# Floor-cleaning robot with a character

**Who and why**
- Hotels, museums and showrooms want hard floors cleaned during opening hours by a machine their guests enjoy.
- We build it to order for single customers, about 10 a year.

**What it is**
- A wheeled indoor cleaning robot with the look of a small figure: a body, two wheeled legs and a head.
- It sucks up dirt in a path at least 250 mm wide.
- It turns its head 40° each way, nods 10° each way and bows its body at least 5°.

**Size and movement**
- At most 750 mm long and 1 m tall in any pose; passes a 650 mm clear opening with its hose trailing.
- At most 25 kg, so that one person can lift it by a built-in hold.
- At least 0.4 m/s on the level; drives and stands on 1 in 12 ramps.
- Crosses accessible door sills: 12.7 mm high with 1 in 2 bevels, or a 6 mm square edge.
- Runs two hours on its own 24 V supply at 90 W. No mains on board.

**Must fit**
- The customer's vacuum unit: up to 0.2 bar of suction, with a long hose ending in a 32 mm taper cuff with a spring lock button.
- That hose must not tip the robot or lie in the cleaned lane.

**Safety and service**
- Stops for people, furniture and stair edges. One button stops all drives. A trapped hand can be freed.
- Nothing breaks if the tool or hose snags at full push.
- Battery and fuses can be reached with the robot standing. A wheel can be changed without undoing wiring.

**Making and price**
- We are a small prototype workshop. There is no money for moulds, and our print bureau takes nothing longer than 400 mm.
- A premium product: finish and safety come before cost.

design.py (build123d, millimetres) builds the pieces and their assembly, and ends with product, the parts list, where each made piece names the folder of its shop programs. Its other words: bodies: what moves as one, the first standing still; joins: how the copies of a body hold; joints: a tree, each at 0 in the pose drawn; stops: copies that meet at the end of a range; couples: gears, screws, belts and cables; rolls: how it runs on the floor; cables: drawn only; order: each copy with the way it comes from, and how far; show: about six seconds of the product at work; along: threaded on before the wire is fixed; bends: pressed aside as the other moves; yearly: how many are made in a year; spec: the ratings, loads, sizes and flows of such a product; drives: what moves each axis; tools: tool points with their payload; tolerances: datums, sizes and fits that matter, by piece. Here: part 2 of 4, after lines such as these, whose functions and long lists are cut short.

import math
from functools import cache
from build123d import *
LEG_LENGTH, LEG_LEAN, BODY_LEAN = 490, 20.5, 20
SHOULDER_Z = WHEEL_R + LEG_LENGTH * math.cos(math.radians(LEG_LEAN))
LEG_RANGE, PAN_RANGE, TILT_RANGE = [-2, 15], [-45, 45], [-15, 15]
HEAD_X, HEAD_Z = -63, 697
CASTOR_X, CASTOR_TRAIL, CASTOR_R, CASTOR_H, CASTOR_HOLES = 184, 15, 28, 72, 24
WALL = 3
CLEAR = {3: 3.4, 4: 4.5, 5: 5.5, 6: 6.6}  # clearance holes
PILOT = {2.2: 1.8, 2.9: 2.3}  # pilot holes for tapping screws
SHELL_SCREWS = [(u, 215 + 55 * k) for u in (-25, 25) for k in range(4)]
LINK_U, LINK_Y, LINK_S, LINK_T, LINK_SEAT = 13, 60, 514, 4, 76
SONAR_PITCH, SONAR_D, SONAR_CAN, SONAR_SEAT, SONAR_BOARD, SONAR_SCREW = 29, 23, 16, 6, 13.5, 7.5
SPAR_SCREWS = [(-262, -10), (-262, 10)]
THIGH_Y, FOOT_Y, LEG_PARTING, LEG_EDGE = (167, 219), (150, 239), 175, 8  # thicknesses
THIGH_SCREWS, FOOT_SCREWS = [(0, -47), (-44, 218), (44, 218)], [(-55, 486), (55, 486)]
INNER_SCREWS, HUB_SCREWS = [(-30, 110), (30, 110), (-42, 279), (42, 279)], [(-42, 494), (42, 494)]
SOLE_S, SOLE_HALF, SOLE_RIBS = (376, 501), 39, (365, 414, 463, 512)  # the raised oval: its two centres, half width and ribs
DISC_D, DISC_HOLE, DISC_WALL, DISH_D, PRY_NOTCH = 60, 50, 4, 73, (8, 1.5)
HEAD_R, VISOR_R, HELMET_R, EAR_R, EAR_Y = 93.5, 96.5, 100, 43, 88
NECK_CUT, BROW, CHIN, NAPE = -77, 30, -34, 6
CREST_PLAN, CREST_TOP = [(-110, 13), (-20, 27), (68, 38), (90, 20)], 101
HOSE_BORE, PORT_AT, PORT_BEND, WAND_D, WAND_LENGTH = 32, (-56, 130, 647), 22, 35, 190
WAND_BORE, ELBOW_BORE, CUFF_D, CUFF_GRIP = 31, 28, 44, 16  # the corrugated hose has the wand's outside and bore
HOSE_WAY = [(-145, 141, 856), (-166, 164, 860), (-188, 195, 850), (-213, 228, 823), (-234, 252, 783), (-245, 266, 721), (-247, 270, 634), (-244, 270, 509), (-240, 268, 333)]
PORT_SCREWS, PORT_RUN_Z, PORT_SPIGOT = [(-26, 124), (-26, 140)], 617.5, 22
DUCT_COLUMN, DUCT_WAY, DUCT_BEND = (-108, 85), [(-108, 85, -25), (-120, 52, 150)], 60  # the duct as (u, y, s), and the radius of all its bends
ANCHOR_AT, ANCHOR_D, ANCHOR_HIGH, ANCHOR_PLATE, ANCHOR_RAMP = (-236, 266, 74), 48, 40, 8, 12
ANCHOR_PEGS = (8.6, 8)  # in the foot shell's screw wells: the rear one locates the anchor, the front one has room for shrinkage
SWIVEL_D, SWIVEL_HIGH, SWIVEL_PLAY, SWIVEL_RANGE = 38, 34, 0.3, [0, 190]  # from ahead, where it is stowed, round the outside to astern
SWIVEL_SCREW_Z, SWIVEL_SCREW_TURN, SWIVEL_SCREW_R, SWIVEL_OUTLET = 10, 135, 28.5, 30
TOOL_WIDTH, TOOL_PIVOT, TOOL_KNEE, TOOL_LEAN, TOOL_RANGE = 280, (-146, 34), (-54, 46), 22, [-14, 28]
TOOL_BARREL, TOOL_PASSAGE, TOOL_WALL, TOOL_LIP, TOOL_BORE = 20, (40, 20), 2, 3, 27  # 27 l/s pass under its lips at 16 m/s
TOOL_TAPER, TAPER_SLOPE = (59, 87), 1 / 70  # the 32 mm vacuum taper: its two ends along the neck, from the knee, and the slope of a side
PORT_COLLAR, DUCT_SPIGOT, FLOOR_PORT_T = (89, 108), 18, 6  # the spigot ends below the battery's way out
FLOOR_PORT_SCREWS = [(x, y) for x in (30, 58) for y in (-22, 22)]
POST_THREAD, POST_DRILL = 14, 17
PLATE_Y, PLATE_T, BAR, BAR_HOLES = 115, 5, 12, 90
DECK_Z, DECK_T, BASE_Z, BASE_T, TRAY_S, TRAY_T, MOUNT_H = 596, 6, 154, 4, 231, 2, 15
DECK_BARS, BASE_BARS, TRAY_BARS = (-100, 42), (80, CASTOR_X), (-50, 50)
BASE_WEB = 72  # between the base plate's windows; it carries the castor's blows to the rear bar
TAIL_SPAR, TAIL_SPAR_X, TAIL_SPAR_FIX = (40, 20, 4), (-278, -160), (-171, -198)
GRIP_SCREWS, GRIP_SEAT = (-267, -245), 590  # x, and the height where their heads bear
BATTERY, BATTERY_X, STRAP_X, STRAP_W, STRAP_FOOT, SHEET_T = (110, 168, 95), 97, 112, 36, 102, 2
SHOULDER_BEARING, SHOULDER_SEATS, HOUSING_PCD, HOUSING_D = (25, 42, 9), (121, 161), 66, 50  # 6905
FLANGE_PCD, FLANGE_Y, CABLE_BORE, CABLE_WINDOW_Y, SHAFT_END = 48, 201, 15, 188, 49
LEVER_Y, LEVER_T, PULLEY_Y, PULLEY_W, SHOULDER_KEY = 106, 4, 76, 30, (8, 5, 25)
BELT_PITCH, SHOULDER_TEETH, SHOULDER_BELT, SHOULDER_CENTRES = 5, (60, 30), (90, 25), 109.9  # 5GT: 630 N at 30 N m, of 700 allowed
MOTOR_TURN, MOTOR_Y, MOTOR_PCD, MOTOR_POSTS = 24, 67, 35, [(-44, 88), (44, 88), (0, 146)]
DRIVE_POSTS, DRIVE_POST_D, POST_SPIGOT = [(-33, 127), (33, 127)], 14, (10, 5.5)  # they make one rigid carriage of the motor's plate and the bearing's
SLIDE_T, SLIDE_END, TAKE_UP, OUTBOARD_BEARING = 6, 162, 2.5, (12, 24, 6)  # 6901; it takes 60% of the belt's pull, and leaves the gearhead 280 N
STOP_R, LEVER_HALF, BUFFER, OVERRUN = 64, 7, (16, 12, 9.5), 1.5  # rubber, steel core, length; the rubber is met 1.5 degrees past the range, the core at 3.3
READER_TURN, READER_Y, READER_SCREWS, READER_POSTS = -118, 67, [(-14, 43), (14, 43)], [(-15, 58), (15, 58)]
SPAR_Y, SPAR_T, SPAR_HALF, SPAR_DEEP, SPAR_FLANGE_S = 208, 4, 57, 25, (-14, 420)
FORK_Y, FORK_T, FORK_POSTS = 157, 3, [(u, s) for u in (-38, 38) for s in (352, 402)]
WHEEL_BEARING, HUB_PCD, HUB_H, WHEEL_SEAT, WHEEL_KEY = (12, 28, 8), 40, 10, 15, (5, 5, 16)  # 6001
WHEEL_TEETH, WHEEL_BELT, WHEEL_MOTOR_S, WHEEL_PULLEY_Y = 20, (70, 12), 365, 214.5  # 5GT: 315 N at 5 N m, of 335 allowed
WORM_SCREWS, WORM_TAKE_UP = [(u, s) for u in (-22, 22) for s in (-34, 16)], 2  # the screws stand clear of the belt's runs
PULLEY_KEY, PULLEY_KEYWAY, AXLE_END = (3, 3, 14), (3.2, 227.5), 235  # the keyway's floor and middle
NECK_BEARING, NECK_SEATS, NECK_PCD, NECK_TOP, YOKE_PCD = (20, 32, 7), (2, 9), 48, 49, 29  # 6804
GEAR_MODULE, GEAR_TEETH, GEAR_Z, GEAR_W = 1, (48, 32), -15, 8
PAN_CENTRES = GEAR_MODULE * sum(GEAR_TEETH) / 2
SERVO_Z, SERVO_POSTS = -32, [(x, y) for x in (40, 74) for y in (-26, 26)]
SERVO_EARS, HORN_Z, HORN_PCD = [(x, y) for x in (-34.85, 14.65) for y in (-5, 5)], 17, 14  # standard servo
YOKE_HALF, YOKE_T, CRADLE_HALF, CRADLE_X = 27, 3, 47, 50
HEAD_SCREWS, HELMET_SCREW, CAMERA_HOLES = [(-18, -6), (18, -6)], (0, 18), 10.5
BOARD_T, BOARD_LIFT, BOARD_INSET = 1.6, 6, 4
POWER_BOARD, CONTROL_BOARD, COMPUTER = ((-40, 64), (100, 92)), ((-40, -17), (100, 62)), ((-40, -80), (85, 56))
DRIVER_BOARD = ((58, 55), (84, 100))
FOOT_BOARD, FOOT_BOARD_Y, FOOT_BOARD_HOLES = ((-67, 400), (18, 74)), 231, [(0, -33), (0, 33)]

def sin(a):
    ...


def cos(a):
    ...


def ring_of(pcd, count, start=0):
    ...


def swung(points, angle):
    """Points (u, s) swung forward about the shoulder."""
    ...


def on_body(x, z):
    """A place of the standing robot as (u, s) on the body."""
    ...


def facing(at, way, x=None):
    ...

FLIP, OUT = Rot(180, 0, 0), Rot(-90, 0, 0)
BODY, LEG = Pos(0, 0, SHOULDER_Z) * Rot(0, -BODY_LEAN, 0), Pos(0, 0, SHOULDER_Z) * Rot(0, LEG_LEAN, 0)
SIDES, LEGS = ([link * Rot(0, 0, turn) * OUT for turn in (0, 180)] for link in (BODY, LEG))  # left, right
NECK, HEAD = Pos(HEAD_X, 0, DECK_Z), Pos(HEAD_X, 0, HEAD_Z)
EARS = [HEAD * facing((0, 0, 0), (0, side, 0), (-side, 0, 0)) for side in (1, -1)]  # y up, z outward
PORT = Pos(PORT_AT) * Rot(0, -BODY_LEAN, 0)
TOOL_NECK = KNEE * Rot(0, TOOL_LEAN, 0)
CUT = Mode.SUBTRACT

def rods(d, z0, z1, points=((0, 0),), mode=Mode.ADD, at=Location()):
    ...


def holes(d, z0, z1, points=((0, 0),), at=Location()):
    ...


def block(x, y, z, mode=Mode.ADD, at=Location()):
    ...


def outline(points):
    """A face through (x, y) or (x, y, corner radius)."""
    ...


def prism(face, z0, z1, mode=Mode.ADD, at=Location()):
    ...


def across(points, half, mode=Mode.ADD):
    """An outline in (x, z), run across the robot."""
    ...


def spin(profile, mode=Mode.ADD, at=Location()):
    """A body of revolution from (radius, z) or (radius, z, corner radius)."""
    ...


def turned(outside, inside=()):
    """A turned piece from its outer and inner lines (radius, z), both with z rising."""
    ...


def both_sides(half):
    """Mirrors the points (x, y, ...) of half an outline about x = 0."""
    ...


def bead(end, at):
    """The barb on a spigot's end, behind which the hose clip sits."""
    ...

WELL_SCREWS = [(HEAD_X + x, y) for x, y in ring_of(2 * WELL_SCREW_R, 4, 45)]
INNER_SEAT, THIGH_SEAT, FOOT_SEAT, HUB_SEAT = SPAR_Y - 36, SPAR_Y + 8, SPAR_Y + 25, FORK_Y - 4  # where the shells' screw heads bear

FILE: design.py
def make_disc():
    """The domed cap of shoulders, ears and hubs. Three spring arms run round the inside of a 50 hole; their barbs catch 0.6 deep, and let go at 45 degrees."""
    r, edge = DISC_HOLE / 2, -DISC_WALL
    post = [(r - 3.6, 3.4), (r - 3.6, edge + 0.2), (r - 0.2, edge + 0.2), (r - 0.2, 3.4)]
    arm = [(r - 3, 2), (r - 3, edge + 0.2), (r - 0.2, edge + 0.2), (r - 0.2, 2)]
    barb = [(r - 3, 2), (r - 3, edge - 2.3), (r - 0.4, edge - 2.3), (r + 0.6, edge - 0.8), (r + 0.6, edge - 0.6), (r - 0.2, edge + 0.2), (r - 0.2, 2)]
    with BuildPart() as piece:
        spin([(0, 5), (16, 5, 100), (DISC_D / 2, 3.9, 3), (DISC_D / 2, 0), (DISC_D / 2 - 2, 0), (DISC_D / 2 - 2, 2.6), (0, 3.4)])
        for turn in (0, 120, 240):
            for profile, start, end in ((post, -75, -45), (arm, -45, -7), (barb, -7, 7)):
                revolve(Rot(0, 0, turn + start) * Location(Plane.XZ) * outline(profile), Axis.Z, end - start)
        block((DISC_D / 2 - 3, DISC_D), (-PRY_NOTCH[0] / 2, PRY_NOTCH[0] / 2), (-1, PRY_NOTCH[1]), CUT, Rot(0, 0, 240))  # for a blade, on the underside
    return piece.part


def make_sonar_bezel():
    with BuildPart() as piece:
        prism(outline([(x * 27, y * 12, 6) for x, y in ((-1, -1), (1, -1), (1, 1), (-1, 1))]), -SONAR_SEAT - 2.5, -SONAR_SEAT)
        for x, y in ring_of(SONAR_PITCH, 2):
            spin([(0, -SONAR_SEAT), (SONAR_D / 2, -SONAR_SEAT), (SONAR_D / 2, 0.4, 1), (0, 0.4)], at=Pos(x, y, 0))
        rods(6, -SONAR_BOARD, -SONAR_SEAT, ring_of(2 * SONAR_SCREW, 2, 90))
        holes(SONAR_CAN + 0.5, -20, 1, ring_of(SONAR_PITCH, 2))
        holes(PILOT[2.2], -SONAR_BOARD, -SONAR_SEAT - 1.2, ring_of(2 * SONAR_SCREW, 2, 90))
    return piece.part


# ---------------------------------------------------------------- head shells, drawn about the ear axis

EAR_FRAMES = [HEAD.inverse() * ear for ear in EARS]
CHEEK_Y = CRADLE_HALF + 4


def ball(r, mode=Mode.ADD):
    Sphere(r, rotation=(90, 0, 0), mode=mode)


def sector(a0, a1, mode):
    """What lies between two elevations about the ear axis."""
    across([(0, 0), *((300 * cos(a0 + (a1 - a0) * k / 4), 300 * sin(a0 + (a1 - a0) * k / 4)) for k in range(5))], 120, mode)


def make_head_shell():
    with BuildPart() as opening:
        across([(-120, NAPE + 6), (0, NAPE + 6), (0, 0), (130 * cos(CHIN + 4), 130 * sin(CHIN + 4)), (130, 120), (-120, 120)], 120)
        holes(2 * EAR_R, -130, 130, at=OUT)
    with BuildPart() as piece:
        ball(HEAD_R)
        spin([(0, -EAR_Y), (EAR_R, -EAR_Y, 2.5), (EAR_R, EAR_Y, 2.5), (0, EAR_Y)], at=OUT)
        ball(HEAD_R - WALL, CUT)
        holes(2 * (EAR_R - WALL), DISC_WALL - EAR_Y, EAR_Y - DISC_WALL, at=OUT)
        add(opening.part, mode=CUT)
        block((-120, 120), (-120, 120), (-120, NECK_CUT), CUT)
        for ear in EAR_FRAMES:  # a tube from each ear to the head frame
            block((-60, 60), (-60, 60), (EAR_Y, 120), CUT, ear)
            rods(60, CRADLE_HALF, EAR_Y, at=ear)
            holes(54, CHEEK_Y, EAR_Y - DISC_WALL, at=ear)
            holes(DISC_HOLE, CHEEK_Y, 100, at=ear)
            holes(22, 0, 100, at=ear)
            holes(CLEAR[3], 0, 60, [*HEAD_SCREWS, HELMET_SCREW], ear)
            block((-7.5, 7.5), (10, 40), (CHEEK_Y, CHEEK_Y + 4.6), CUT, ear)
    return piece.part


def make_visor():
    with BuildPart() as piece:
        ball(VISOR_R)
        ball(HEAD_R + 0.1, CUT)
        sector(CHIN, BROW + 5, Mode.INTERSECT)
        holes(2 * EAR_R + 0.6, -130, 130, at=OUT)
    return piece.part


def crest(wall):
    r = HELMET_R + 4 - wall
    with BuildPart() as ridge:
        with BuildSketch(Plane.XZ):
            with BuildLine():
                top = (-math.sqrt(r**2 - (CREST_TOP - wall) ** 2), CREST_TOP - wall)
                RadiusArc((-r, 0), top, r)
                Polyline(top, (100, CREST_TOP - 5 - wall), (100, 52 + 3.2 * wall), (0, wall), (-r, 0))
            make_face()
        extrude(amount=50, both=True)
        plan = [(x - wall * (x > 80), y - wall, *([60 - wall] if x == -20 else [14 - wall] if x > 0 else [])) for x, y in CREST_PLAN]
        fillet(ridge.edges().filter_by(Axis.Y).sort_by_distance((top[0], 0, top[1]))[0], 40 - wall)
        prism(outline([*plan, *[(p[0], -p[1], *p[2:]) for p in plan[::-1]]]), -1, 120, Mode.INTERSECT)
        if not wall:
            rim = [e for e in ridge.edges() if e.center().Z > 15 and e.center().length > r - 4 and abs((e % 0.5).Y) < 0.9 and (e.center().Z > 90 or e.center().X < 0)]
            fillet(rim + [e for e in ridge.edges() if e.center().X > 88 and e.center().Z > 90], 3.5)
    return ridge.part


def make_helmet():
    with BuildPart() as room:
        ball(HELMET_R - WALL)
        add(crest(WALL))
    with BuildPart() as piece:
        ball(HELMET_R)
        add(crest(0))
        add(room.part, mode=CUT)
        across([(-120, NAPE), (0, NAPE), (0, 0), (130 * cos(BROW), 130 * sin(BROW)), (130, -120), (-120, -120)], 120, CUT)
        holes(2 * EAR_R + 1, -130, 130, at=OUT)
        block((-EAR_R - 9, 0), (-120, 120), (0, NAPE + 4), CUT)  # the step in the seam behind each ear
        for ear in EAR_FRAMES:  # tongues that the screws under the ear discs hold
            prism(outline([(-7, 12, 4), (7, 12, 4), (7, 82.8), (-7, 82.8)]), CHEEK_Y, CHEEK_Y + 4, at=ear)
            holes(CLEAR[3], 0, 60, [HELMET_SCREW], ear)
    return piece.part


# ---------------------------------------------------------------- suction line

ANCHOR = Pos(ANCHOR_AT)
ANCHOR_TOP, SWIVEL_SCREW = ANCHOR * Pos(0, 0, ANCHOR_HIGH), Rot(0, 0, SWIVEL_SCREW_TURN) * facing((SWIVEL_SCREW_R, 0, SWIVEL_SCREW_Z), (1, 0, 0), (0, 0, 1))
SWIVEL_NECK = 4
OUTLET = facing((PORT_BEND, 0, -SWIVEL_NECK - PORT_BEND), (1, 0, 0), (0, 0, 1))


def make_wand():
    return turned([(WAND_D / 2, 0), (WAND_D / 2, WAND_LENGTH)], [(WAND_BORE / 2, 0), (WAND_BORE / 2, WAND_LENGTH)])


def make_hose_cuff():
    """It screws onto the hose's ribs, and stretches over the wand or the anchor's spigot."""
    r, bore = CUFF_D / 2, WAND_D / 2
    return turned([(r - 1, 0), (r, 1), (r, 28), (r - 1.5, 31)], [(bore, 0), (bore - 0.9, 2), (bore - 0.9, CUFF_GRIP), (bore, CUFF_GRIP + 0.5), (bore, 31)])


def make_hose():
    """Corrugated, from the cuff on the wand over the arch and down to the cuff on the left foot's anchor."""
    start, end, leaves, down = (PORT * Pos(0, 0, WAND_LENGTH + 1)).position, (ANCHOR_TOP * Pos(0, 0, CUFF_GRIP + 1)).position, Plane(PORT).z_dir, Vector(0, 0, -1)
    arch = [start + leaves * 15, *map(Vector, HOSE_WAY), end - down * 15]
    path = Wire([Edge.make_line(start, arch[0]), Edge.make_spline(arch, [leaves, down], scale=False), Edge.make_line(arch[-1], end)])
    count, planes, side = round(path.length / 4), [], Vector(0, 1, 0)
    for k in range(count + 1):
        along = path.tangent_at(k / count)
        side = (side - along * side.dot(along)).normalized()
        planes.append(Plane(path.position_at(k / count), side, along))
    skin = [Wire.make_circle(WAND_D / 2 - 0.8 * (k % 2 and 4 < k < count - 4), plane) for k, plane in enumerate(planes)]
    inside = [Wire.make_circle(WAND_BORE / 2, plane) for plane in [*planes[:-1:3], planes[-1]]]
    with BuildPart() as hose:
        add(Solid(Shell([*Shell.make_loft(skin, True).faces(), *Shell.make_loft(inside, True).faces(), Face(skin[0], [inside[0]]), Face(skin[-1], [inside[-1]])])).fix())
    return hose.part


def pipe(corners, radius, d, mode=Mode.ADD):
    """A round bar along straights, which bends of one radius join."""
    with BuildLine(mode=Mode.PRIVATE) as path:
        FilletPolyline(*corners, radius=radius)
    sweep(Face(Wire.make_circle(d / 2, Plane(corners[0], z_dir=corners[1] - corners[0]))), path.wire(), mode=mode)


def in_body(u, y, s):
    return (BODY * Pos(u, y, -s)).position


# The port's level run ends over the duct's column, and its spigot points straight down that.
PORT_CORNERS = [(PORT * Pos(0, 0, (PORT_RUN_Z - PORT_AT[2]) / cos(BODY_LEAN))).position, in_body(*DUCT_COLUMN, (SHOULDER_Z + DUCT_COLUMN[0] * sin(BODY_LEAN) - PORT_RUN_Z) / cos(BODY_LEAN))]
PORT_OUTLET = Pos(PORT_CORNERS[1]) * Rot(0, -BODY_LEAN, 0) * Pos(0, 0, -33) * FLIP


def make_hose_port():
    """The crank on the deck between duct and wand."""
    way, run = [PORT.position, *PORT_CORNERS, PORT_OUTLET.position], PORT_CORNERS[1] - PORT_CORNERS[0]
    with BuildPart() as piece:
        pipe(way, PORT_BEND, WAND_D)
        spin([(0, -3), (WAND_D / 2 + 1.5, -3), (WAND_D / 2 + 3, 0), (WAND_D / 2 + 3, 24), (0, 24)], at=PORT)
        rods(HOSE_BORE, 0, PORT_SPIGOT - 2, at=PORT_OUTLET)
        bead(PORT_SPIGOT, PORT_OUTLET)
        prism(outline([(-78, 110, 4), (-18, 110, 4), (-18, 148, 4), (-78, 148, 4)]), DECK_Z, DECK_Z + 3)
        block((-8, 8), (DECK_Z + 1 - PORT_RUN_Z, 10), (0, 26), at=facing(PORT_CORNERS[0], run, Vector(0, 0, 1).cross(run)))  # saddle
        pipe(way, PORT_BEND, ELBOW_BORE, CUT)
        holes(ELBOW_BORE, 0, 30, at=PORT_OUTLET)
        spin([(0, 0), (WAND_D / 2 + 0.1, 0), (WAND_D / 2 + 0.1, 23), (WAND_D / 2 + 1, 24), (0, 24)], CUT, PORT)
        holes(CLEAR[4], DECK_Z - 1, DECK_Z + 4, PORT_SCREWS)
    return piece.part


def make_duct():
    """Smooth suction hose from the floor port up the back to the hose port; both stand on the frame, so it ties no shell."""
    foot, knee = ((TOOL_NECK * Pos(0, 0, PORT_COLLAR[1] + along)).position for along in (0.5, DUCT_SPIGOT + 26))
    way = [foot, knee, *(in_body(*corner) for corner in DUCT_WAY[::-1]), (PORT_OUTLET * Pos(0, 0, 0.5)).position]
    with BuildPart() as piece:
        pipe(way, DUCT_BEND, HOSE_BORE + 3)
        pipe(way, DUCT_BEND, HOSE_BORE, CUT)
    return piece.part


def taper_r(short):
    """The radius of the 32 mm vacuum taper, so far short of its wide end."""
    return HOSE_BORE / 2 - short * TAPER_SLOPE


def make_floor_port():
    """Under the base plate: the male 32 mm taper that a stock vacuum tool's neck pushes onto, and the duct's spigot. A tool that snags twists on the taper."""
    (tip, mouth), (low, high), r, top = TOOL_TAPER, PORT_COLLAR, HOSE_BORE / 2, BASE_Z - BASE_T
    on_neck = lambda out, along: tuple((TOOL_NECK * Pos(out, 0, along)).position)[::2]
    with BuildPart() as piece:
        prism(outline([(22, -30, 4), (68, -30, 4), (68, 30, 4), (22, 30, 4)]), top - FLOOR_PORT_T, top)
        across([on_neck(0, low), on_neck(r + 4, low), (24, on_neck(r + 4, low)[1], 30), (68, top - FLOOR_PORT_T), (68, top), (14, top), (*on_neck(r + 6, high), 3), on_neck(0, high)], r)  # bracket
        spin([(0, tip), (taper_r(mouth - tip) - 0.6, tip), (taper_r(mouth - tip - 1.5), tip + 1.5), (taper_r(mouth - low), low), (r + 4, low), (r + 4, high), (r, high), (r, high + DUCT_SPIGOT - 2), (0, high + DUCT_SPIGOT - 2)], at=TOOL_NECK)
        bead(high + DUCT_SPIGOT, TOOL_NECK)
        holes(TOOL_BORE, tip - 1, high + DUCT_SPIGOT + 1, at=TOOL_NECK)
        holes(CLEAR[4], top - FLOOR_PORT_T, top, FLOOR_PORT_SCREWS)
    return piece.part


def make_hose_anchor():
    """A barrel that lies close against the left foot, on a plate with a ramp that fends off door frames. The hose's cuff is clipped on its spigot, and the swivel turns in it."""
    (rear, s), (front, _), face, leg = *FOOT_SCREWS, FOOT_Y[1], LEGS[0]
    over, r, spigot = face + ANCHOR_PLATE, ANCHOR_D / 2, WAND_D / 2
    with BuildPart() as piece:
        prism(outline([(rear - 25, s + 18, 6), (rear - 25, s - 12, 10), (rear - 5, s - 42, 8), (rear + 15, s - 42, 8), (0, s - 12, 30), (front + 10, s - 10, 8), (front + 10, s + 10, 8), (rear + 15, s + 18)]), face, over, at=leg)
        prism(outline([(rear - 8, over - 1), (rear - 8, ANCHOR_AT[1] + r - 2), (front - 10, over - 1)]), -s - ANCHOR_RAMP / 2, -s + ANCHOR_RAMP / 2, at=leg * Location(Plane.XZ))  # ramp
        block((-SOLE_HALF - 0.5, SOLE_HALF + 0.5), (0, 600), (face - 1, face + 3.3), CUT, leg)  # room for the raised oval
        holes(CUFF_D + 3, 0, 60, at=ANCHOR_TOP)
        block((-r + 6, r - 6), (face + 3.3 - ANCHOR_AT[1], 0), (0, ANCHOR_HIGH), at=ANCHOR)
        spin([(0, 0), (r, 0), (r, ANCHOR_HIGH - 2), (r - 2, ANCHOR_HIGH), (spigot, ANCHOR_HIGH), (spigot, ANCHOR_HIGH + CUFF_GRIP - 3), (spigot + 0.4, ANCHOR_HIGH + CUFF_GRIP - 3), (spigot - 0.8, ANCHOR_HIGH + CUFF_GRIP), (0, ANCHOR_HIGH + CUFF_GRIP)], at=ANCHOR)
        rods(11, -10, 0, at=ANCHOR * SWIVEL_SCREW)
        for d, well in zip(ANCHOR_PEGS, FOOT_SCREWS):
            rods(d, FOOT_SEAT, face + 1, [well], at=leg)
        bore = SWIVEL_D / 2
        spin([(0, -1), (bore + 1, -1), (bore + 1, 0), (bore, 1), (bore, SWIVEL_HIGH + 1), (ELBOW_BORE / 2, SWIVEL_HIGH + 1), (ELBOW_BORE / 2, 70), (0, 70)], CUT, ANCHOR)
        holes(5, -8, 0, at=ANCHOR * SWIVEL_SCREW)
        holes(CLEAR[4], -12, 0, at=ANCHOR * SWIVEL_SCREW)
        holes(CLEAR[4], FOOT_SEAT - 1, over, FOOT_SCREWS, leg)
        holes(8.2, over, 300, FOOT_SCREWS, leg)  # the driver's way through the barrel, which the swivel then covers
    return piece.part


def make_hose_swivel():
    """Takes the 32 mm cuff of the vacuum unit's own hose, whose lock button springs into its hole. It turns to trail, so that hose pulls 48 above the floor and close beside the foot."""
    r, slot = (SWIVEL_D - SWIVEL_PLAY) / 2, 4.4
    way, floor = [Vector(0, 0, 0), Vector(0, 0, OUTLET.position.Z), (OUTLET * Pos(0, 0, 1)).position], SWIVEL_SCREW_R - 12.3
    ends = [Rot(0, 0, -turn) * SWIVEL_SCREW for turn in SWIVEL_RANGE]
    with BuildPart() as piece:
        pipe(way, PORT_BEND, WAND_D)
        spin([(0, -SWIVEL_NECK), (r, -SWIVEL_NECK), (r + 2.5, -2), (r + 2.5, -SWIVEL_PLAY), (r, -SWIVEL_PLAY), (r, SWIVEL_HIGH - 1), (r - 1, SWIVEL_HIGH), (0, SWIVEL_HIGH)])
        spin([(0, -2), (WAND_D / 2 + 0.3, -2), (HOSE_BORE / 2 + 3, 0), (HOSE_BORE / 2 + 3, SWIVEL_OUTLET), (0, SWIVEL_OUTLET)], at=OUTLET)
        pipe(way, PORT_BEND, ELBOW_BORE, CUT)
        holes(ELBOW_BORE, 0, SWIVEL_HIGH)
        spin([(0, 1), (taper_r(SWIVEL_OUTLET - 2), 1), (taper_r(0), SWIVEL_OUTLET - 1), (taper_r(0) + 1, SWIVEL_OUTLET), (0, SWIVEL_OUTLET)], CUT, OUTLET)
        holes(6.4, 0, 25, at=OUTLET * facing((0, 0, SWIVEL_OUTLET - 10), (1, 0, 0)))
        groove = [(radius, SWIVEL_SCREW_Z + side * slot / 2) for radius, side in ((floor, -1), (r + 1, -1), (r + 1, 1), (floor, 1))]  # the screw's tip runs in it, keeps the swivel in and ends its turn
        revolve(Rot(0, 0, SWIVEL_SCREW_TURN - SWIVEL_RANGE[1]) * Location(Plane.XZ) * outline(groove), Axis.Z, SWIVEL_RANGE[1] - SWIVEL_RANGE[0], mode=CUT)
        for end in ends:
            block((-slot / 2, slot / 2), (-2.05, 2.05), (floor - SWIVEL_SCREW_R, 0), CUT, end)
    return piece.part


LINK_LENGTH, LINK_RISE = math.dist(TOOL_PIVOT, TOOL_KNEE), math.degrees(math.atan2(TOOL_KNEE[1] - TOOL_PIVOT[1], TOOL_KNEE[0] - TOOL_PIVOT[0]))
LINK_HALF, LINK_HIGH = (size / 2 + TOOL_WALL for size in TOOL_PASSAGE)


def toward(elevation):
    return Rot(0, -elevation, 0)


def tool_cup():
    rods(2 * TOOL_BARREL + 5, -LINK_HALF - 2.5, LINK_HALF + 2.5, at=OUT)


def tool_cup_room(elevation):
    """The seat of one of the link's barrels, and the mouth whose edges stop the link."""
    low, high = (elevation + end for end in TOOL_RANGE)
    edge = lambda a, side, far: (far * cos(a) - side * LINK_HIGH * sin(a), far * sin(a) + side * LINK_HIGH * cos(a))
    holes(2 * TOOL_BARREL + 0.2, -LINK_HALF - 0.1, LINK_HALF + 0.1, at=OUT)
    across([edge(low, -1, 0), edge(low, -1, 50), edge(high, 1, 50), edge(high, 1, 0)], LINK_HALF + 0.1, CUT)


def make_tool_neck():
    """The floor tool's neck, a socket with the 32 mm taper; drawn about the knee."""
    lean, (tip, mouth), r = Rot(0, TOOL_LEAN, 0), TOOL_TAPER, HOSE_BORE / 2
    with BuildPart() as piece:
        tool_cup()
        spin([(0, 0), (r, 0), (r, tip - 22), (r + 2.5, tip - 8), (r + 2.5, mouth, 1), (0, mouth)], at=lean)
        spin([(0, 0), (TOOL_BORE / 2, 0), (TOOL_BORE / 2, tip - 14), (taper_r(mouth - tip + 6) - 0.02, tip - 6), (taper_r(0) - 0.02, mouth), (0, mouth)], CUT, lean)
        tool_cup_room(180 + LINK_RISE)
    return piece.part


def make_tool_link():
    """The flat tube between the tool's two joints, which lets the head float; drawn about the knee."""
    back, head = toward(180 + LINK_RISE), Pos(TOOL_PIVOT[0] - TOOL_KNEE[0], 0, TOOL_PIVOT[1] - TOOL_KNEE[1])
    wide, high = (size / 2 for size in TOOL_PASSAGE)
    with BuildPart() as piece:
        block((0, LINK_LENGTH), (-LINK_HALF, LINK_HALF), (-LINK_HIGH, LINK_HIGH), at=back)
        for end in (Location(), head):
            rods(2 * TOOL_BARREL, -LINK_HALF, LINK_HALF, at=end * OUT)
        block((0, LINK_LENGTH), (-wide, wide), (-high, high), CUT, back)
        for end, elevation in ((Location(), 90 - TOOL_LEAN), (head, -110)):
            holes(2 * high + 6, -wide, wide, at=end * OUT)
            block((0, TOOL_BARREL + 1), (-wide, wide), (-high, high), CUT, end * toward(elevation))
    return piece.part


def make_tool_head():
    """It rides on a runner at each end with its lips 3 above the floor; its ramps climb a sill either way. Drawn about its joint."""
    floor, half = -TOOL_PIVOT[1], TOOL_WIDTH / 2
    with BuildPart() as piece:
        across(both_sides([(17, floor), (34, floor + 17, 3), (26, floor + 27, 4)]), half)
        block((-40, 40), (8 - half, half - 8), (floor - 1, floor + TOOL_LIP), CUT)
        block((-19, -15), (8 - half, half - 8), (floor + 0.5, floor + TOOL_LIP + 1))  # bristle strip
        tool_cup()
        across(both_sides([(12, floor), (10, floor + 17, 5)]), half - 8, CUT)  # suction channel
        block((-15, 8), (-TOOL_PASSAGE[0] / 2, TOOL_PASSAGE[0] / 2), (floor, -5), CUT)
        tool_cup_room(LINK_RISE)
    return piece.part


# ---------------------------------------------------------------- plates and brackets

def spots(d, points):
    with Locations(*points):
        Circle(d / 2, mode=CUT)


def window(x, y, r=8):
    with Locations((sum(x) / 2, sum(y) / 2)):
        RectangleRounded(x[1] - x[0], y[1] - y[0], r, mode=CUT)


def plate(sketch, t):
    with BuildPart() as piece:
        extrude(sketch.face(), amount=t, dir=(0, 0, 1))
    return piece.part


def channel(web, flanges, half, t, span):
    """A sheet bent up at x = -half and half, inside radius t, over a span of y. The flanges are drawn as (y, z)."""
    with BuildPart() as piece:
        prism(web, 0, t)
        for side, flange in zip((-1, 1), flanges):
            with BuildSketch(Plane.XZ.offset(-span[1])), Locations((side * (half - 2 * t), 2 * t)):
                Circle(2 * t)
                Circle(t, mode=CUT)
                Rectangle(2 * t, 2 * t, align=(Align.MIN if side > 0 else Align.MAX, Align.MAX), mode=Mode.INTERSECT)
            extrude(amount=span[1] - span[0])
            prism(flange, side * (half - t / 2) - t / 2, side * (half - t / 2) + t / 2, at=Location(Plane.YZ))
    return piece.part


def flange(span, t, height, r=5):
    return outline([(span[0], 2 * t), (span[1], 2 * t), (span[1], height, r), (span[0], height, r)])


def board_holes(board, side=1):
    (u, y), (long, wide) = board
    return [(u + a * (long / 2 - BOARD_INSET), side * y + b * (wide / 2 - BOARD_INSET)) for a in (-1, 1) for b in (-1, 1)]


BAR_ENDS = [on_body(x, DECK_Z - DECK_T - BAR / 2) for x in DECK_BARS] + [on_body(x, BASE_Z - BASE_T - BAR / 2) for x in BASE_BARS] + [(u, TRAY_S + TRAY_T + MOUNT_H + BAR / 2) for u in TRAY_BARS]
STOP_ANGLES = [end - LEG_LEAN - BODY_LEAN + way * (OVERRUN + math.degrees(math.asin((LEVER_HALF + BUFFER[0] / 2) / STOP_R))) for end, way in zip(LEG_RANGE, (-1, 1))]
STOPS = [(STOP_R * sin(a), STOP_R * cos(a)) for a in STOP_ANGLES]
DECK_SCREWS, BASE_SCREWS, TRAY_SCREWS = ([(x, side * BAR_HOLES) for x in bars for side in (-1, 1)] for bars in (DECK_BARS, BASE_BARS, TRAY_BARS))
CASTOR_POSTS = [(CASTOR_X + a * CASTOR_HOLES, b * CASTOR_HOLES) for a in (-1, 1) for b in (-1, 1)]
STRAP_SCREWS = [(STRAP_X, side * STRAP_FOOT) for side in (-1, 1)]
BOARD_SCREWS = board_holes(POWER_BOARD) + board_holes(CONTROL_BOARD) + board_holes(COMPUTER) + board_holes(DRIVER_BOARD) + board_holes(DRIVER_BOARD, -1)
PAN_SERVO = Pos(PAN_CENTRES, 0, SERVO_Z) * Rot(0, 0, 180)
INNER = PLATE_Y - 3  # what lies between the side plates ends here


def make_side_plate():
    top = [on_body(x, DECK_Z - DECK_T) for x in (-112, 54)]
    with BuildSketch() as side:
        add(outline([(*top[0], 4), (*top[1], 4), (90, 20, 40), (90, 112, 20), (64, 160, 30), (64, 385, 30), (52, 438, 8), (30, 443, 10), (-66, 404, 8), (-68, 380, 20), (-64, 160, 30), (-90, 112, 20), (-90, -60, 40)]))
        spots(50.3, [(0, 0)])
        spots(CLEAR[5], ring_of(HOUSING_PCD, 6) + BAR_ENDS + STOPS)
        spots(5, SHELL_SCREWS + swung(MOTOR_POSTS, MOTOR_TURN) + swung(MOTOR_POSTS, -MOTOR_TURN))
        spots(4, swung(READER_POSTS, READER_TURN))
        window((46, 76), (-12, 48), 12)
        window((-62, -24), (-64, -49), 7)
        window((-81, -66), (-46, 46), 7)
        window((-38, 30), (402, 413), 5)
        window((-48, 48), (144, 202), 14)
        window((-15, 15), (212, 396), 12)
        for u in (-68, 15):
            window((u, u + 53), (72, 118), 14)
        for u in (-54, 35):
            window((u, u + 19), (268, 380), 9)
            window((u, u + 19), (212, 240), 9)
    return plate(side, PLATE_T)


def make_cross_bar():
    with BuildPart() as piece:
        Box(BAR, BAR, 2 * PLATE_Y)
        holes(4, -BAR, BAR, [(0, -BAR_HOLES), (0, BAR_HOLES)], OUT)
        for end in (Location(), FLIP):
            holes(5, PLATE_Y - POST_THREAD, PLATE_Y, at=end)
            holes(4.2, PLATE_Y - POST_DRILL, PLATE_Y, at=end)
    return piece.part


def make_deck():
    with BuildSketch() as deck:
        rear = [(-112, INNER, 6), (-112, 62, 8), (-165, 47, 30), (-208, 24, 6)]  # the tongue bears the whole robot, lifted by its tail
        add(outline([(54, -INNER, 6), (54, INNER, 6), (-14, INNER, 6), (-14, 150, 6), (-82, 150, 6), (-82, INNER, 6), *rear, *[(x, -y, r) for x, y, r in rear[::-1]]]))
        with Locations((HEAD_X, 0)):
            spots(38.3, [(0, 0)])
            spots(24, [(PAN_CENTRES + 1, 0)])  # round the heads of the pinion's screws
            spots(3, ring_of(NECK_PCD, 4, 45) + SERVO_POSTS)
        spots(CLEAR[4], DECK_SCREWS + [(x, 0) for x in TAIL_SPAR_FIX])
        spots(4, WELL_SCREWS + PORT_SCREWS)
        for y in (-100, 60):
            window((-82, 24), (y, y + 40), 12)
        window((20, 44), (-52, 52), 10)
    return plate(deck, DECK_T)


def make_base_plate():
    with BuildSketch() as base:
        half = [(22, 32, 6), (52, 32, 6), (52, INNER, 8), (122, INNER, 8), (136, 100, 10), (206, 100, 12), (218, 40, 10)]
        add(outline([*half, *[(x, -y, r) for x, y, r in half[::-1]]]))
        spots(CLEAR[4], BASE_SCREWS)
        spots(CLEAR[5], CASTOR_POSTS)
        spots(4, STRAP_SCREWS + FLOOR_PORT_SCREWS)
        for y in ((-82, -BASE_WEB / 2), (BASE_WEB / 2, 82)):
            window((92, 150), y, 12)
        for y in (-78, 42):
            window((160, 196), (y, y + 36), 10)
    return plate(base, BASE_T)


def make_board_tray():
    with BuildSketch() as tray:
        add(outline([(-94, -INNER, 8), (104, -INNER, 8), (104, INNER, 8), (-94, INNER, 8)]))
        spots(CLEAR[4], TRAY_SCREWS)
        spots(4.2, BOARD_SCREWS)
        for y in (-76, 16):
            window((28, 88), (y, y + 60))
        window((-78, -2), (-38, 4))
        window((-78, -2), (28, 78))
        window((-70, -10), (-80, -50))
    return plate(tray, TRAY_T)


def make_seam_link():
    with BuildSketch() as link:
        RectangleRounded(2 * LINK_U + 13, 11, 4)
        spots(4, ring_of(2 * LINK_U, 2))
    return plate(link, LINK_T)


def make_tail_spar():
    wide, high, wall = TAIL_SPAR
    with BuildPart() as piece:
        block(TAIL_SPAR_X, (-wide / 2, wide / 2), (0, high))
        block(TAIL_SPAR_X, (wall - wide / 2, wide / 2 - wall), (wall, high - wall), CUT)
        holes(4, 0, wall, [(x, 0) for x in TAIL_SPAR_FIX + GRIP_SCREWS])
        holes(4, high - wall, high, SPAR_SCREWS)
    return piece.part


def battery_cradle_faces():
    half, span = BATTERY[0] / 2 + 0.5 + SHEET_T, (-70, 70)
    with BuildSketch() as web:
        RectangleRounded(2 * (half - 2 * SHEET_T), 2 * INNER, 6)
        spots(CLEAR[4], [(x - BATTERY_X, y) for x, y in BASE_SCREWS[:2] + STRAP_SCREWS])
        spots(6, [(x - BATTERY_X, y) for x, y in FLOOR_PORT_SCREWS[2:]])  # room for the tips of the floor port's screws
        window((-32, 32), (-78, 78), 12)
    return web.face(), [flange(span, SHEET_T, 15)] * 2, half, SHEET_T, span


def make_battery_cradle():
    return channel(*battery_cradle_faces())


STRAP_HALF, STRAP_H = BATTERY[1] / 2 + 0.5, BATTERY[2] + 5.5  # inside; it squeezes an 8 foam pad to 5.5


def make_battery_strap():
    t, x, z = SHEET_T, STRAP_HALF, STRAP_H
    with BuildPart() as piece:
        outer, inner = [(x + t, z + t, 2 * t), (x + t, t, t), (INNER, t)], [(INNER, 0), (x, 0, 2 * t), (x, z, t)]
        across([*outer, *inner, *[(-p[0], *p[1:]) for p in (outer + inner)[::-1]]], STRAP_W / 2)
        holes(CLEAR[4], 0, t, ring_of(2 * STRAP_FOOT, 2))
    return piece.part


def make_battery_pad():
    with BuildSketch() as pad:
        RectangleRounded(BATTERY[1] - 20, STRAP_W - 4, 4)
    return plate(pad, 8)


MOTOR_SCREWS = [(u, SHOULDER_CENTRES + s) for u, s in ring_of(MOTOR_PCD, 4, 45)]
OUTBOARD_SEAT, GEARHEAD_PILOT = OUTBOARD_BEARING[1] - 0.01, 22  # N7 and H7
TENSION_THREAD = SLIDE_END - MOTOR_POSTS[2][1] - TAKE_UP - CLEAR[5] / 2  # from the edge into the lowest slot


def slide_plate(bore, screws=()):
    """Motor plate and bearing plate are reamed together and stay a pair. Two posts hold them in line, and they slide as one on three bolts."""
    with BuildSketch() as face:
        add(outline(both_sides([(24, 87, 10), (35, 76, 6), (54, 76, 9), (54, 98, 14), (42, 136, 10), (12, SLIDE_END, 6)])))
        with Locations(*MOTOR_POSTS):
            SlotCenterToCenter(2 * TAKE_UP, CLEAR[5], rotation=90, mode=CUT)
        spots(bore, [(0, SHOULDER_CENTRES)])
        spots(POST_SPIGOT[0], DRIVE_POSTS)
        spots(18, [(-33, 106), (33, 106)])  # windows
        if screws:
            spots(CLEAR[4], screws)
    return plate(face, SLIDE_T)


def make_motor_plate():
    return slide_plate(GEARHEAD_PILOT, MOTOR_SCREWS)


def make_bearing_plate():
    """One set screw draws the belt tight. It bears on the lowest bolt 3 from the side plate, so the bolt is sheared and hardly bent."""
    with BuildPart() as piece:
        add(slide_plate(OUTBOARD_SEAT))
        holes(3, MOTOR_POSTS[2][1], SLIDE_END, [(0, -SLIDE_T / 2)], OUT)
    return piece.part


def make_reader_plate():
    with BuildSketch() as face:
        add(outline(both_sides([(20, 36, 5), (22, 65, 6)])))
        spots(3, READER_SCREWS)
        spots(CLEAR[4], READER_POSTS)
    return plate(face, 3)


def make_stop_lever():
    with BuildSketch() as lever:
        Circle(21)
        add(outline(both_sides([(13, 0), (LEVER_HALF, 50, 30), (LEVER_HALF, STOP_R + 6, 3)])))
        spots(SHOULDER_BEARING[0] + 0.2, [(0, 0)])
        Rectangle(SHOULDER_KEY[0] + 0.2, 14.7, align=(Align.CENTER, Align.MIN), mode=CUT)
    return plate(lever, LEVER_T)


FELT_T = 5  # squeezed to 4 between chest and thigh

def make_felt_ring():
    with BuildSketch() as ring:
        Circle(39)
        spots(HOUSING_D + 0.1, [(0, 0)])
    return plate(ring, FELT_T)


WORM_SPOTS = [(u, WHEEL_MOTOR_S + s) for u, s in WORM_SCREWS]
HUB_SPOTS = [(u, LEG_LENGTH + s) for u, s in ring_of(HUB_PCD, 4, 45)]
TRUNK_HOLE, TIE_U, TIE_S = (-27, 283), 8, 110


def leg_spar_faces():
    flat = SPAR_HALF - 2 * SPAR_T
    with BuildSketch() as web:
        add(outline(both_sides([(16, -55, 12), (flat, -26, 12), (flat, 445, 20), (63, 470, 12), (63, 497, 10), (22, 528, 20)])))
        spots(22.3, [(0, 0)])
        spots(30.3, [(0, LEG_LENGTH)])
        spots(CLEAR[5], ring_of(FLANGE_PCD, 6) + FORK_POSTS)
        spots(CLEAR[3], HUB_SPOTS)
        spots(4, THIGH_SCREWS + FOOT_SCREWS + INNER_SCREWS)
        spots(CABLE_BORE, [(-TRUNK_HOLE[0], TRUNK_HOLE[1])])
        spots(CLEAR[4], [(-TIE_U, TIE_S), (TIE_U, TIE_S)])
        with Locations((0, WHEEL_MOTOR_S)):  # slots, to tighten the belt
            SlotCenterToCenter(2 * WORM_TAKE_UP, 16.4, rotation=90, mode=CUT)
        with Locations(*WORM_SPOTS):
            SlotCenterToCenter(2 * WORM_TAKE_UP, CLEAR[4], rotation=90, mode=CUT)
        for half, s in ((36, (50, 98)), (38, (122, 204)), (36, (216, 264)), (26, (398, 454))):
            window((-half, half), s, 16)
        window((-13, 13), (276, 320), 12)
    return web.face(), [flange(SPAR_FLANGE_S, SPAR_T, SPAR_DEEP, 8)] * 2, SPAR_HALF, SPAR_T, SPAR_FLANGE_S


def make_leg_spar():
    return channel(*leg_spar_faces())


def make_fork_plate():
    with BuildSketch() as fork:
        add(outline(both_sides([(47, 343, 8), (52, 503, 10), (20, 524, 20)])))
        spots(30.3, [(0, LEG_LENGTH)])
        spots(CLEAR[5], FORK_POSTS)
        spots(CLEAR[3], HUB_SPOTS)
        spots(3, HUB_SCREWS)
        window((-27, 27), (358, 454), 16)
    return plate(fork, FORK_T)


def servo_window(at):
    with Locations(at * Pos(-10.1, 0)):
        RectangleRounded(41.2, 20.8, 0.8, mode=CUT)
    with Locations(at):
        spots(3, SERVO_EARS)


def make_servo_plate():
    with BuildSketch() as face:
        add(outline([(20, -12, 4), (33, -33, 6), (81, -33, 6), (81, 33, 6), (33, 33, 6), (20, 12, 4)]))
        servo_window(Pos(PAN_CENTRES, 0) * Rot(0, 0, 180))
        spots(CLEAR[3], SERVO_POSTS)
    return plate(face, 3)


TILT_H = HEAD_Z - DECK_Z - NECK_TOP  # the ear axis above the yoke's underside


def yoke_faces():
    span = (-17, 17)
    with BuildSketch() as web:
        Rectangle(2 * (YOKE_HALF - 2 * YOKE_T), span[1] - span[0])
        spots(16.3, [(0, 0)])
        spots(CLEAR[3], ring_of(YOKE_PCD, 4, 45))
    with BuildSketch() as idle:
        add(flange(span, YOKE_T, TILT_H + 8, 10))
        spots(5, [(0, TILT_H)])
    with BuildSketch() as driven:
        add(flange(span, YOKE_T, TILT_H + 21, 6))
        servo_window(Pos(0, TILT_H) * Rot(0, 0, 90))
    return web.face(), [idle.face(), driven.face()], YOKE_HALF, YOKE_T, span


def make_yoke():
    return channel(*yoke_faces())


def head_frame_faces():
    span, arms = (-16, 25), []
    with BuildSketch() as web:
        with Locations((0, sum(span) / 2)):
            Rectangle(2 * (CRADLE_HALF - 2 * YOKE_T), span[1] - span[0])
        spots(11, [(0, 0)])
        spots(CLEAR[3], ring_of(2 * CAMERA_HOLES, 2))
    for driven in (True, False):
        with BuildSketch() as arm:
            add(flange(span, YOKE_T, CRADLE_X + 25, 8))
            with Locations((0, CRADLE_X)):
                spots(3, [(z, x) for x, z in [*HEAD_SCREWS, HELMET_SCREW]])
                spots(*((CLEAR[3], ring_of(HORN_PCD, 4)) if driven else (8, [(0, 0)])))
        arms.append(arm.face())
    return web.face(), arms, CRADLE_HALF, YOKE_T, span


def make_head_frame():
    return channel(*head_frame_faces())


# ---------------------------------------------------------------- turned pieces: outer and inner lines as (radius, z)

def tube_lines(outer, inner, length, c=0.4):
    a, b = outer / 2, inner / 2
    return [(a - c, 0), (a, c), (a, length - c), (a - c, length)], [(b + c, 0), (b, c), (b, length - c), (b + c, length)]


SHOULDER_HOUSING = ([(24.5, 115), (25, 115.5), (25, 120), (38.5, 120), (39, 120.5), (39, 127.5), (38.5, 128), (HOUSING_D / 2, 128), (HOUSING_D / 2, 173), (HOUSING_D / 2 - 1, 174)],
                    [(21.8, 115), (21, 115.8), (21, 170), (18.5, 170), (18.5, 173.5), (19, 174)])
SHOULDER_CLIP = (44.5, (SHOULDER_SEATS[0] - 1.85, SHOULDER_SEATS[0]))  # DIN 472 42 x 1.75
NUT_Y = PULLEY_Y - 9
SHOULDER_SHAFT = ([(9.5, SHAFT_END), (10, SHAFT_END + 0.5), (10, NUT_Y), (11.4, NUT_Y), (12.5, NUT_Y + 1.1), (12.5, 170), (15, 170), (15, FLANGE_Y), (29.5, FLANGE_Y), (30, FLANGE_Y + 0.5), (30, 207.5), (29.5, SPAR_Y), (11, SPAR_Y), (11, 211), (10.5, 211.5)],
                  [(8.5, SHAFT_END), (CABLE_BORE / 2, SHAFT_END + 1), (CABLE_BORE / 2, 211), (8, 211.5)])
FLANGE_WINDOW, FLANGE_WINDOWS = 9, ring_of(44, 6, 30)  # between the screws, for lightness
SHAFT_THREAD, SHAFT_RELIEF = (25, 1.5, NUT_Y, PULLEY_Y + 0.5), (22.6, (PULLEY_Y + 0.5, PULLEY_Y + 3.5))  # M25 x 1.5, for a KM5 nut
SHOULDER_KEYWAY = (9.4, LEVER_Y + LEVER_T - SHOULDER_KEY[2] / 2)  # floor's radius, middle
SPACER_LENGTH = SHOULDER_SEATS[1] - SHOULDER_SEATS[0] - SHOULDER_BEARING[2]
OUTER_SPACER, INNER_SPACER, COLLAR = tube_lines(41.8, 37, SPACER_LENGTH), tube_lines(30, 25.1, SPACER_LENGTH), tube_lines(30, 25.1, SHOULDER_SEATS[0] - LEVER_Y - LEVER_T)
WHEEL_HOUSING = ([(14.5, -3), (15, -2.5), (15, 0), (24.5, 0), (25, 0.5), (25, HUB_H - 0.5), (24.5, HUB_H)], [(12, -3), (12, 2), (13.995, 2), (13.995, HUB_H - 0.5), (14.5, HUB_H)])  # N7
JOURNAL, FORK_JOURNAL, HUB_FIT = WHEEL_BEARING[0] / 2 + 0.005, WHEEL_BEARING[0] / 2 - 0.005, WHEEL_SEAT / 2 - 0.01  # k5; g6 and f7, so that fork and wheel pull off by hand
AXLE = ([(5.5, 161), (FORK_JOURNAL, 161.5), (FORK_JOURNAL, 170), (7.2, 170), (HUB_FIT, 170.3), (HUB_FIT, 195), (8.5, 195), (8.5, 198), (JOURNAL, 198), (JOURNAL, WHEEL_PULLEY_Y - 0.5), (5.5, WHEEL_PULLEY_Y), (5, WHEEL_PULLEY_Y),
         (5, AXLE_END - 0.5), (4.5, AXLE_END)], [])
AXLE_KEYWAY = (4.5, 183)  # floor's radius and middle
NECK_HOUSING = ([(18.5, -4), (19, -3.5), (19, 0), (27.5, 0), (28, 0.5), (28, 4.5), (27.5, 5), (19, 5), (19, 18.5), (18.5, 19)], [(16.5, -4), (16, -3.5), (16, 16), (14, 16), (14, 19)])
NECK_CLIP = (33.7, (NECK_SEATS[0] - 1.3, NECK_SEATS[0]))  # DIN 472 32 x 1.2
NECK_SHAFT = ([(9.5, -23), (10, -22.5), (10, 16), (11.75, 16), (11.75, 41), (17.5, 41), (18, 41.5), (18, 48.5), (17.5, NECK_TOP), (8, NECK_TOP), (8, 51), (7.5, 51.5)], [(6.8, -23), (6, -22.2), (6, 51), (6.5, 51.5)])
NECK_FLAT, GEAR_SCREW_Z = (9.3, -15), -19  # the flat's radius and end
GEAR_R, PINION_R = (GEAR_MODULE * (teeth + 2) / 2 for teeth in GEAR_TEETH)
NECK_GEAR = ([(15.5, -23), (16, -22.5), (16, GEAR_Z), (GEAR_R, GEAR_Z), (GEAR_R, GEAR_Z + GEAR_W), (11.5, GEAR_Z + GEAR_W), (11.5, NECK_SEATS[0])], [(10.4, -23), (10.02, -22.6), (10.02, 1.7), (10.3, NECK_SEATS[0])])
PAN_PINION = ([(PINION_R, 0), (PINION_R, GEAR_W)], [(3, 0), (3, GEAR_W)])
BACKLASH = 0.1
DRIVE_GAP, POST_SLIP, POST_PRESS = PLATE_Y - MOTOR_Y - 2 * SLIDE_T, POST_SPIGOT[0] / 2 - 0.01, POST_SPIGOT[0] / 2 + 0.02  # g6 in the motor plate, pressed into the bearing plate
DRIVE_POST = [(POST_SLIP - 0.5, -POST_SPIGOT[1]), (POST_SLIP, 0.5 - POST_SPIGOT[1]), (POST_SLIP, 0), (DRIVE_POST_D / 2, 0),
              (DRIVE_POST_D / 2, DRIVE_GAP), (POST_PRESS, DRIVE_GAP), (POST_PRESS, DRIVE_GAP + POST_SPIGOT[1] - 0.5), (POST_PRESS - 0.5, DRIVE_GAP + POST_SPIGOT[1])]
FORK_POST, CASTOR_POST = (10, SPAR_Y - FORK_Y - FORK_T), (12, BASE_Z - BASE_T - CASTOR_H)


def keyway(key, floor, middle):
    """A milled slot on +y, with a square-ended key's length between its round ends."""
    with BuildSketch(Plane.XZ.offset(-floor)) as slot, Locations((0, middle)):
        SlotCenterToCenter(key[2], key[0], rotation=90)
    extrude(slot.sketch, amount=10, dir=(0, 1, 0), mode=CUT)


def make_shoulder_housing():
    with BuildPart() as piece:
        add(turned(*SHOULDER_HOUSING))
        holes(SHOULDER_CLIP[0], *SHOULDER_CLIP[1])
        holes(5, 119, 129, ring_of(HOUSING_PCD, 6))
    return piece.part


def make_shoulder_shaft():
    with BuildPart() as piece:
        add(turned(*SHOULDER_SHAFT))
        d, (z0, z1) = SHAFT_RELIEF
        spin([(d / 2, z0), (20, z0), (20, z1), (d / 2, z1)], CUT)
        keyway(SHOULDER_KEY, *SHOULDER_KEYWAY)
        holes(CABLE_BORE, 0, 20, [(0, -CABLE_WINDOW_Y)], OUT)
        holes(5, FLANGE_Y - 1, SPAR_Y + 1, ring_of(FLANGE_PCD, 6))
        holes(FLANGE_WINDOW, FLANGE_Y - 1, SPAR_Y + 1, FLANGE_WINDOWS)
    return piece.part


def make_outer_spacer():
    return turned(*OUTER_SPACER)


def make_inner_spacer():
    return turned(*INNER_SPACER)


def make_collar():
    return turned(*COLLAR)


def make_wheel_housing():
    with BuildPart() as piece:
        add(turned(*WHEEL_HOUSING))
        holes(3, 0, HUB_H, ring_of(HUB_PCD, 4, 45))
    return piece.part


def make_axle():
    with BuildPart() as piece:
        add(turned(*AXLE))
        keyway(WHEEL_KEY, *AXLE_KEYWAY)
        keyway(PULLEY_KEY, *PULLEY_KEYWAY)
    return piece.part


def post_line(d, length):
    return [(d / 2 - 0.4, 0), (d / 2, 0.4), (d / 2, length - 0.4), (d / 2 - 0.4, length)]


def post(d, length):
    with BuildPart() as piece:
        add(turned(post_line(d, length)))
        for end in (Location(), Pos(0, 0, length) * FLIP):
            holes(5, 0, POST_THREAD, at=end)
            holes(4.2, 0, POST_DRILL, at=end)
    return piece.part


def make_fork_post():
    return post(*FORK_POST)


def make_castor_post():
    return post(*CASTOR_POST)


def make_drive_post():
    return turned(DRIVE_POST)


def make_neck_housing():
    with BuildPart() as piece:
        add(turned(*NECK_HOUSING))
        holes(NECK_CLIP[0], *NECK_CLIP[1])
        holes(CLEAR[3], 0, 5, ring_of(NECK_PCD, 4, 45))
    return piece.part


def make_neck_shaft():
    with BuildPart() as piece:
        add(turned(*NECK_SHAFT))
        block((-8, 8), (NECK_FLAT[0], 12), (-30, NECK_FLAT[1]), CUT)
        holes(3, NECK_TOP - 9, NECK_TOP, ring_of(YOKE_PCD, 4, 45))
    return piece.part


def tooth_gaps(teeth, z0, z1):
    """Involute teeth of 20 degrees, with one tooth on +x."""
    pitch = GEAR_MODULE * teeth / 2
    base, root = pitch * cos(20), pitch - 1.25 * GEAR_MODULE
    roll = lambda r: math.degrees(math.tan(a := math.acos(min(base / r, 1))) - a)
    half = lambda r: 90 / teeth + math.degrees(BACKLASH / 2 / pitch) + roll(r) - roll(pitch)
    flank = [(r * cos(half(r)), r * sin(half(r))) for r in (root + k * 2.4 * GEAR_MODULE / 5 for k in range(6))]
    with BuildSketch() as gap:
        with BuildLine():
            Spline(*flank)
            Spline(*[(x, -y) for x, y in flank])
            for x, y in (flank[0], flank[-1]):
                Line((x, y), (x, -y))
        make_face()
    with BuildSketch(Plane.XY.offset(z0)) as gaps, PolarLocations(0, teeth, 180 / teeth):
        add(gap.sketch)
    extrude(gaps.sketch, amount=z1 - z0, dir=(0, 0, 1), mode=CUT)


def make_neck_gear():
    with BuildPart() as piece:
        add(turned(*NECK_GEAR))
        tooth_gaps(GEAR_TEETH[0], GEAR_Z, GEAR_Z + GEAR_W)
        holes(4, 0, 20, [(0, -GEAR_SCREW_Z)], OUT)
    return piece.part


def make_pan_pinion():
    with BuildPart() as piece:
        add(turned(*PAN_PINION))
        tooth_gaps(GEAR_TEETH[1], 0, GEAR_W)
        holes(CLEAR[3], 0, GEAR_W, ring_of(HORN_PCD, 4))
    return piece.part


# ---------------------------------------------------------------- circuit boards, bare

def bare_board(board):
    with BuildSketch() as face:
        RectangleRounded(*board[1], 2)
        spots(3.2, board_holes(((0, 0), board[1])))
    return plate(face, BOARD_T)


def make_power_board():
    return bare_board(POWER_BOARD)


def make_control_board():
    return bare_board(CONTROL_BOARD)


def make_driver_board():
    return bare_board(DRIVER_BOARD)


def make_foot_board():
    with BuildSketch() as face:
        RectangleRounded(*FOOT_BOARD[1], 2)
        spots(2.2, FOOT_BOARD_HOLES)
    return plate(face, BOARD_T)


# ---------------------------------------------------------------- bought parts

HEADS = {"ISO7380": {3: (5.7, 1.65, 2), 4: (7.6, 2.2, 2.5), 5: (9.5, 2.75, 3)}, "ISO4762": {3: (5.5, 3, 2.5), 4: (7, 4, 3), 5: (8.5, 5, 4)}, "TAPPING": {2.2: (4.2, 1.83, 1.6), 2.9: (5.5, 2.41, 2)}}


def socket(key, top, deep):
    with BuildSketch(Plane.XY.offset(top)) as hexagon:
        RegularPolygon(key / 2, 6, major_radius=False)
    extrude(hexagon.sketch, amount=-deep, mode=CUT)


@cache
def screw(name):
    kind, size = name.split()
    d, length = map(float, size.lstrip("M").split("x"))
    with BuildPart() as piece:
        if kind == "ISO4026":
            spin([(0, -length), (0.39 * d, -length), (d / 2, 0.12 * d - length), (d / 2, 0), (0, 0)])
            socket(d / 2, 0, d / 2)
        else:
            across_head, high, key = HEADS[kind][d]
            r, tip = across_head / 2, (0.1 * d, 0.8 * d) if kind == "TAPPING" else (0.38 * d, 0.12 * d)
            crown = {"ISO7380": [(r, 0.15 * high), (0.8 * r, 0.66 * high), (0.42 * r, high)], "ISO4762": [(r, 0.9 * high), (0.9 * r, high)], "TAPPING": [(r, 0.58 * high), (0.65 * r, high)]}[kind]
            spin([(0, -length), (tip[0], -length), (d / 2, tip[1] - length), (d / 2, 0), (r, 0), *crown, (0, high)])
            socket(key, high, 0.55 * high)
    return piece.part


def sleeve(outer, inner, length, c=0.3):
    return turned(*tube_lines(outer, inner, length, c))


def bearing(sizes, split):
    """Inner and outer ring; split is the inner ring's outer diameter."""
    bore, outside, width = sizes
    return sleeve(split, bore, width), sleeve(outside, split + 0.6, width)


def circlip(groove, t, wide, lug):
    """DIN 472, fitted in its groove."""
    r = groove / 2
    with BuildSketch() as ring:
        Circle(r)
        spots(2 * (r - 0.8 * wide), [(0, -0.2 * wide)])
        with Locations((-6, lug / 2 - r + 1), (6, lug / 2 - r + 1)):
            Circle(lug / 2 - 0.3)
            Circle(1, mode=CUT)
        Circle(r, mode=Mode.INTERSECT)
        Rectangle(6, 2 * r, align=(Align.CENTER, Align.MAX), mode=CUT)
    return plate(ring, t)


def key(sizes):
    with BuildPart() as piece:
        block((-sizes[0] / 2, sizes[0] / 2), (0, sizes[1]), (-sizes[2] / 2, sizes[2] / 2))
        chamfer(piece.edges().filter_by(Axis.Z), 0.2)
    return piece.part


def make_lock_nut():
    """KM5."""
    with BuildPart() as piece:
        spin([(12.5, 0), (19, 0), (19, 5), (16, 7), (12.5, 7)])
        with PolarLocations(19, 4):
            Box(4, 5, 20, mode=CUT)
    return piece.part


def pitch_radius(teeth):
    return teeth * BELT_PITCH / (2 * math.pi)


BELT_LAND, BELT_BACK = 0.57, 1.2


def pulley(teeth, width, bore, rim=0, hub=0, keyed=None, screw_z=None, screw_d=4, pockets=0):
    """5GT, with flanges of thickness rim; keyway and set screw on +y."""
    r = pitch_radius(teeth) - BELT_LAND
    with BuildPart() as piece:
        with BuildSketch(Plane.XY.offset(rim)):
            Circle(r)
            with PolarLocations(r, teeth):
                SlotOverall(4.3, 3.1, mode=CUT)
        extrude(amount=width - 2 * rim)
        for z in (0, width - rim) if rim else ():
            rods(2 * r + 4.4, z, z + rim)
        if hub:
            rods(22, width, width + hub)
        holes(bore, -1, 50)
        if keyed:
            block((-keyed[0] / 2, keyed[0] / 2), (0, keyed[1]), (-1, 50), CUT)
        if screw_z:
            holes(screw_d, 0, 40, [(0, -screw_z)], OUT)
        if pockets:
            holes(20, -1, 50, ring_of(62, pockets))
    return piece.part


def belt(teeth, centres, width):
    """5GT round pulleys at the origin and on +y; its teeth are drawn in the free runs."""
    r1, r2 = map(pitch_radius, teeth)
    a = math.degrees(math.asin((r1 - r2) / centres))
    with BuildSketch() as loop:
        for grow, mode in ((BELT_BACK, Mode.ADD), (-BELT_LAND, CUT)):
            p, q = ((r1 + grow) * cos(a), (r1 + grow) * sin(a)), ((r2 + grow) * cos(a), centres + (r2 + grow) * sin(a))
            with BuildLine():
                Line(p, q)
                ThreePointArc(q, (0, centres + r2 + grow), (-q[0], q[1]))
                Line((-q[0], q[1]), (-p[0], p[1]))
                ThreePointArc((-p[0], p[1]), (0, -r1 - grow), p)
            make_face(mode=mode)
        run = range(20, round(centres * cos(a)) - 14, BELT_PITCH)
        with Locations(*[(side * (p[0] - 0.5 - s * sin(a)), p[1] + s * cos(a)) for s in run for side in (-1, 1)]):
            Circle(1.5)
    return plate(loop, width)


SHOULDER_MOTOR_LONG, MOTOR_KEY, MOTOR_KEYWAY = 180, (4, 4, 16), (3.5, PULLEY_Y + PULLEY_W / 2 - MOTOR_Y)


def make_shoulder_motor():
    """Gearhead 42, motor, brake and encoder; the shaft points to +z from the face at z = 0."""
    with BuildPart() as piece:
        end = -SHOULDER_MOTOR_LONG
        spin([(0, end), (17, end), (18, end + 1), (18, -166), (22, -166), (22, -144), (19, -144), (19, -142), (20, -142), (20, -78), (21, -78), (21, -0.5), (20.5, 0), (GEARHEAD_PILOT / 2 - 0.01, 0), (GEARHEAD_PILOT / 2 - 0.01, 2), (0, 2)])
        holes(12.1, -8, 3)
        holes(4, -10, 0, ring_of(MOTOR_PCD, 4, 45))
        block((-10, 10), (17, 26), (-163, -149))  # socket
    return piece.part


def make_shoulder_motor_shaft():
    with BuildPart() as piece:
        spin([(0, -8), (6, -8), (6, PLATE_Y - MOTOR_Y - 0.5), (5.5, PLATE_Y - MOTOR_Y), (0, PLATE_Y - MOTOR_Y)])
        keyway(MOTOR_KEY, *MOTOR_KEYWAY)
    return piece.part


def make_encoder_ring():
    with BuildPart() as piece:
        spin([(10, 0), (15, 0), (15, 10), (25.5, 10), (25.5, 18), (10, 18)])
        holes(4, 0, 16, [(0, -5)], OUT)
    return piece.part


def make_encoder_reader():
    """It reads the ring over a gap of 0.8."""
    with BuildPart() as piece:
        prism(outline([(-18, 26.3, 1.5), (18, 26.3, 1.5), (18, 51, 1.5), (-18, 51, 1.5)]), 0, 10)
        holes(CLEAR[3], 0, 10, READER_SCREWS)
    return piece.part
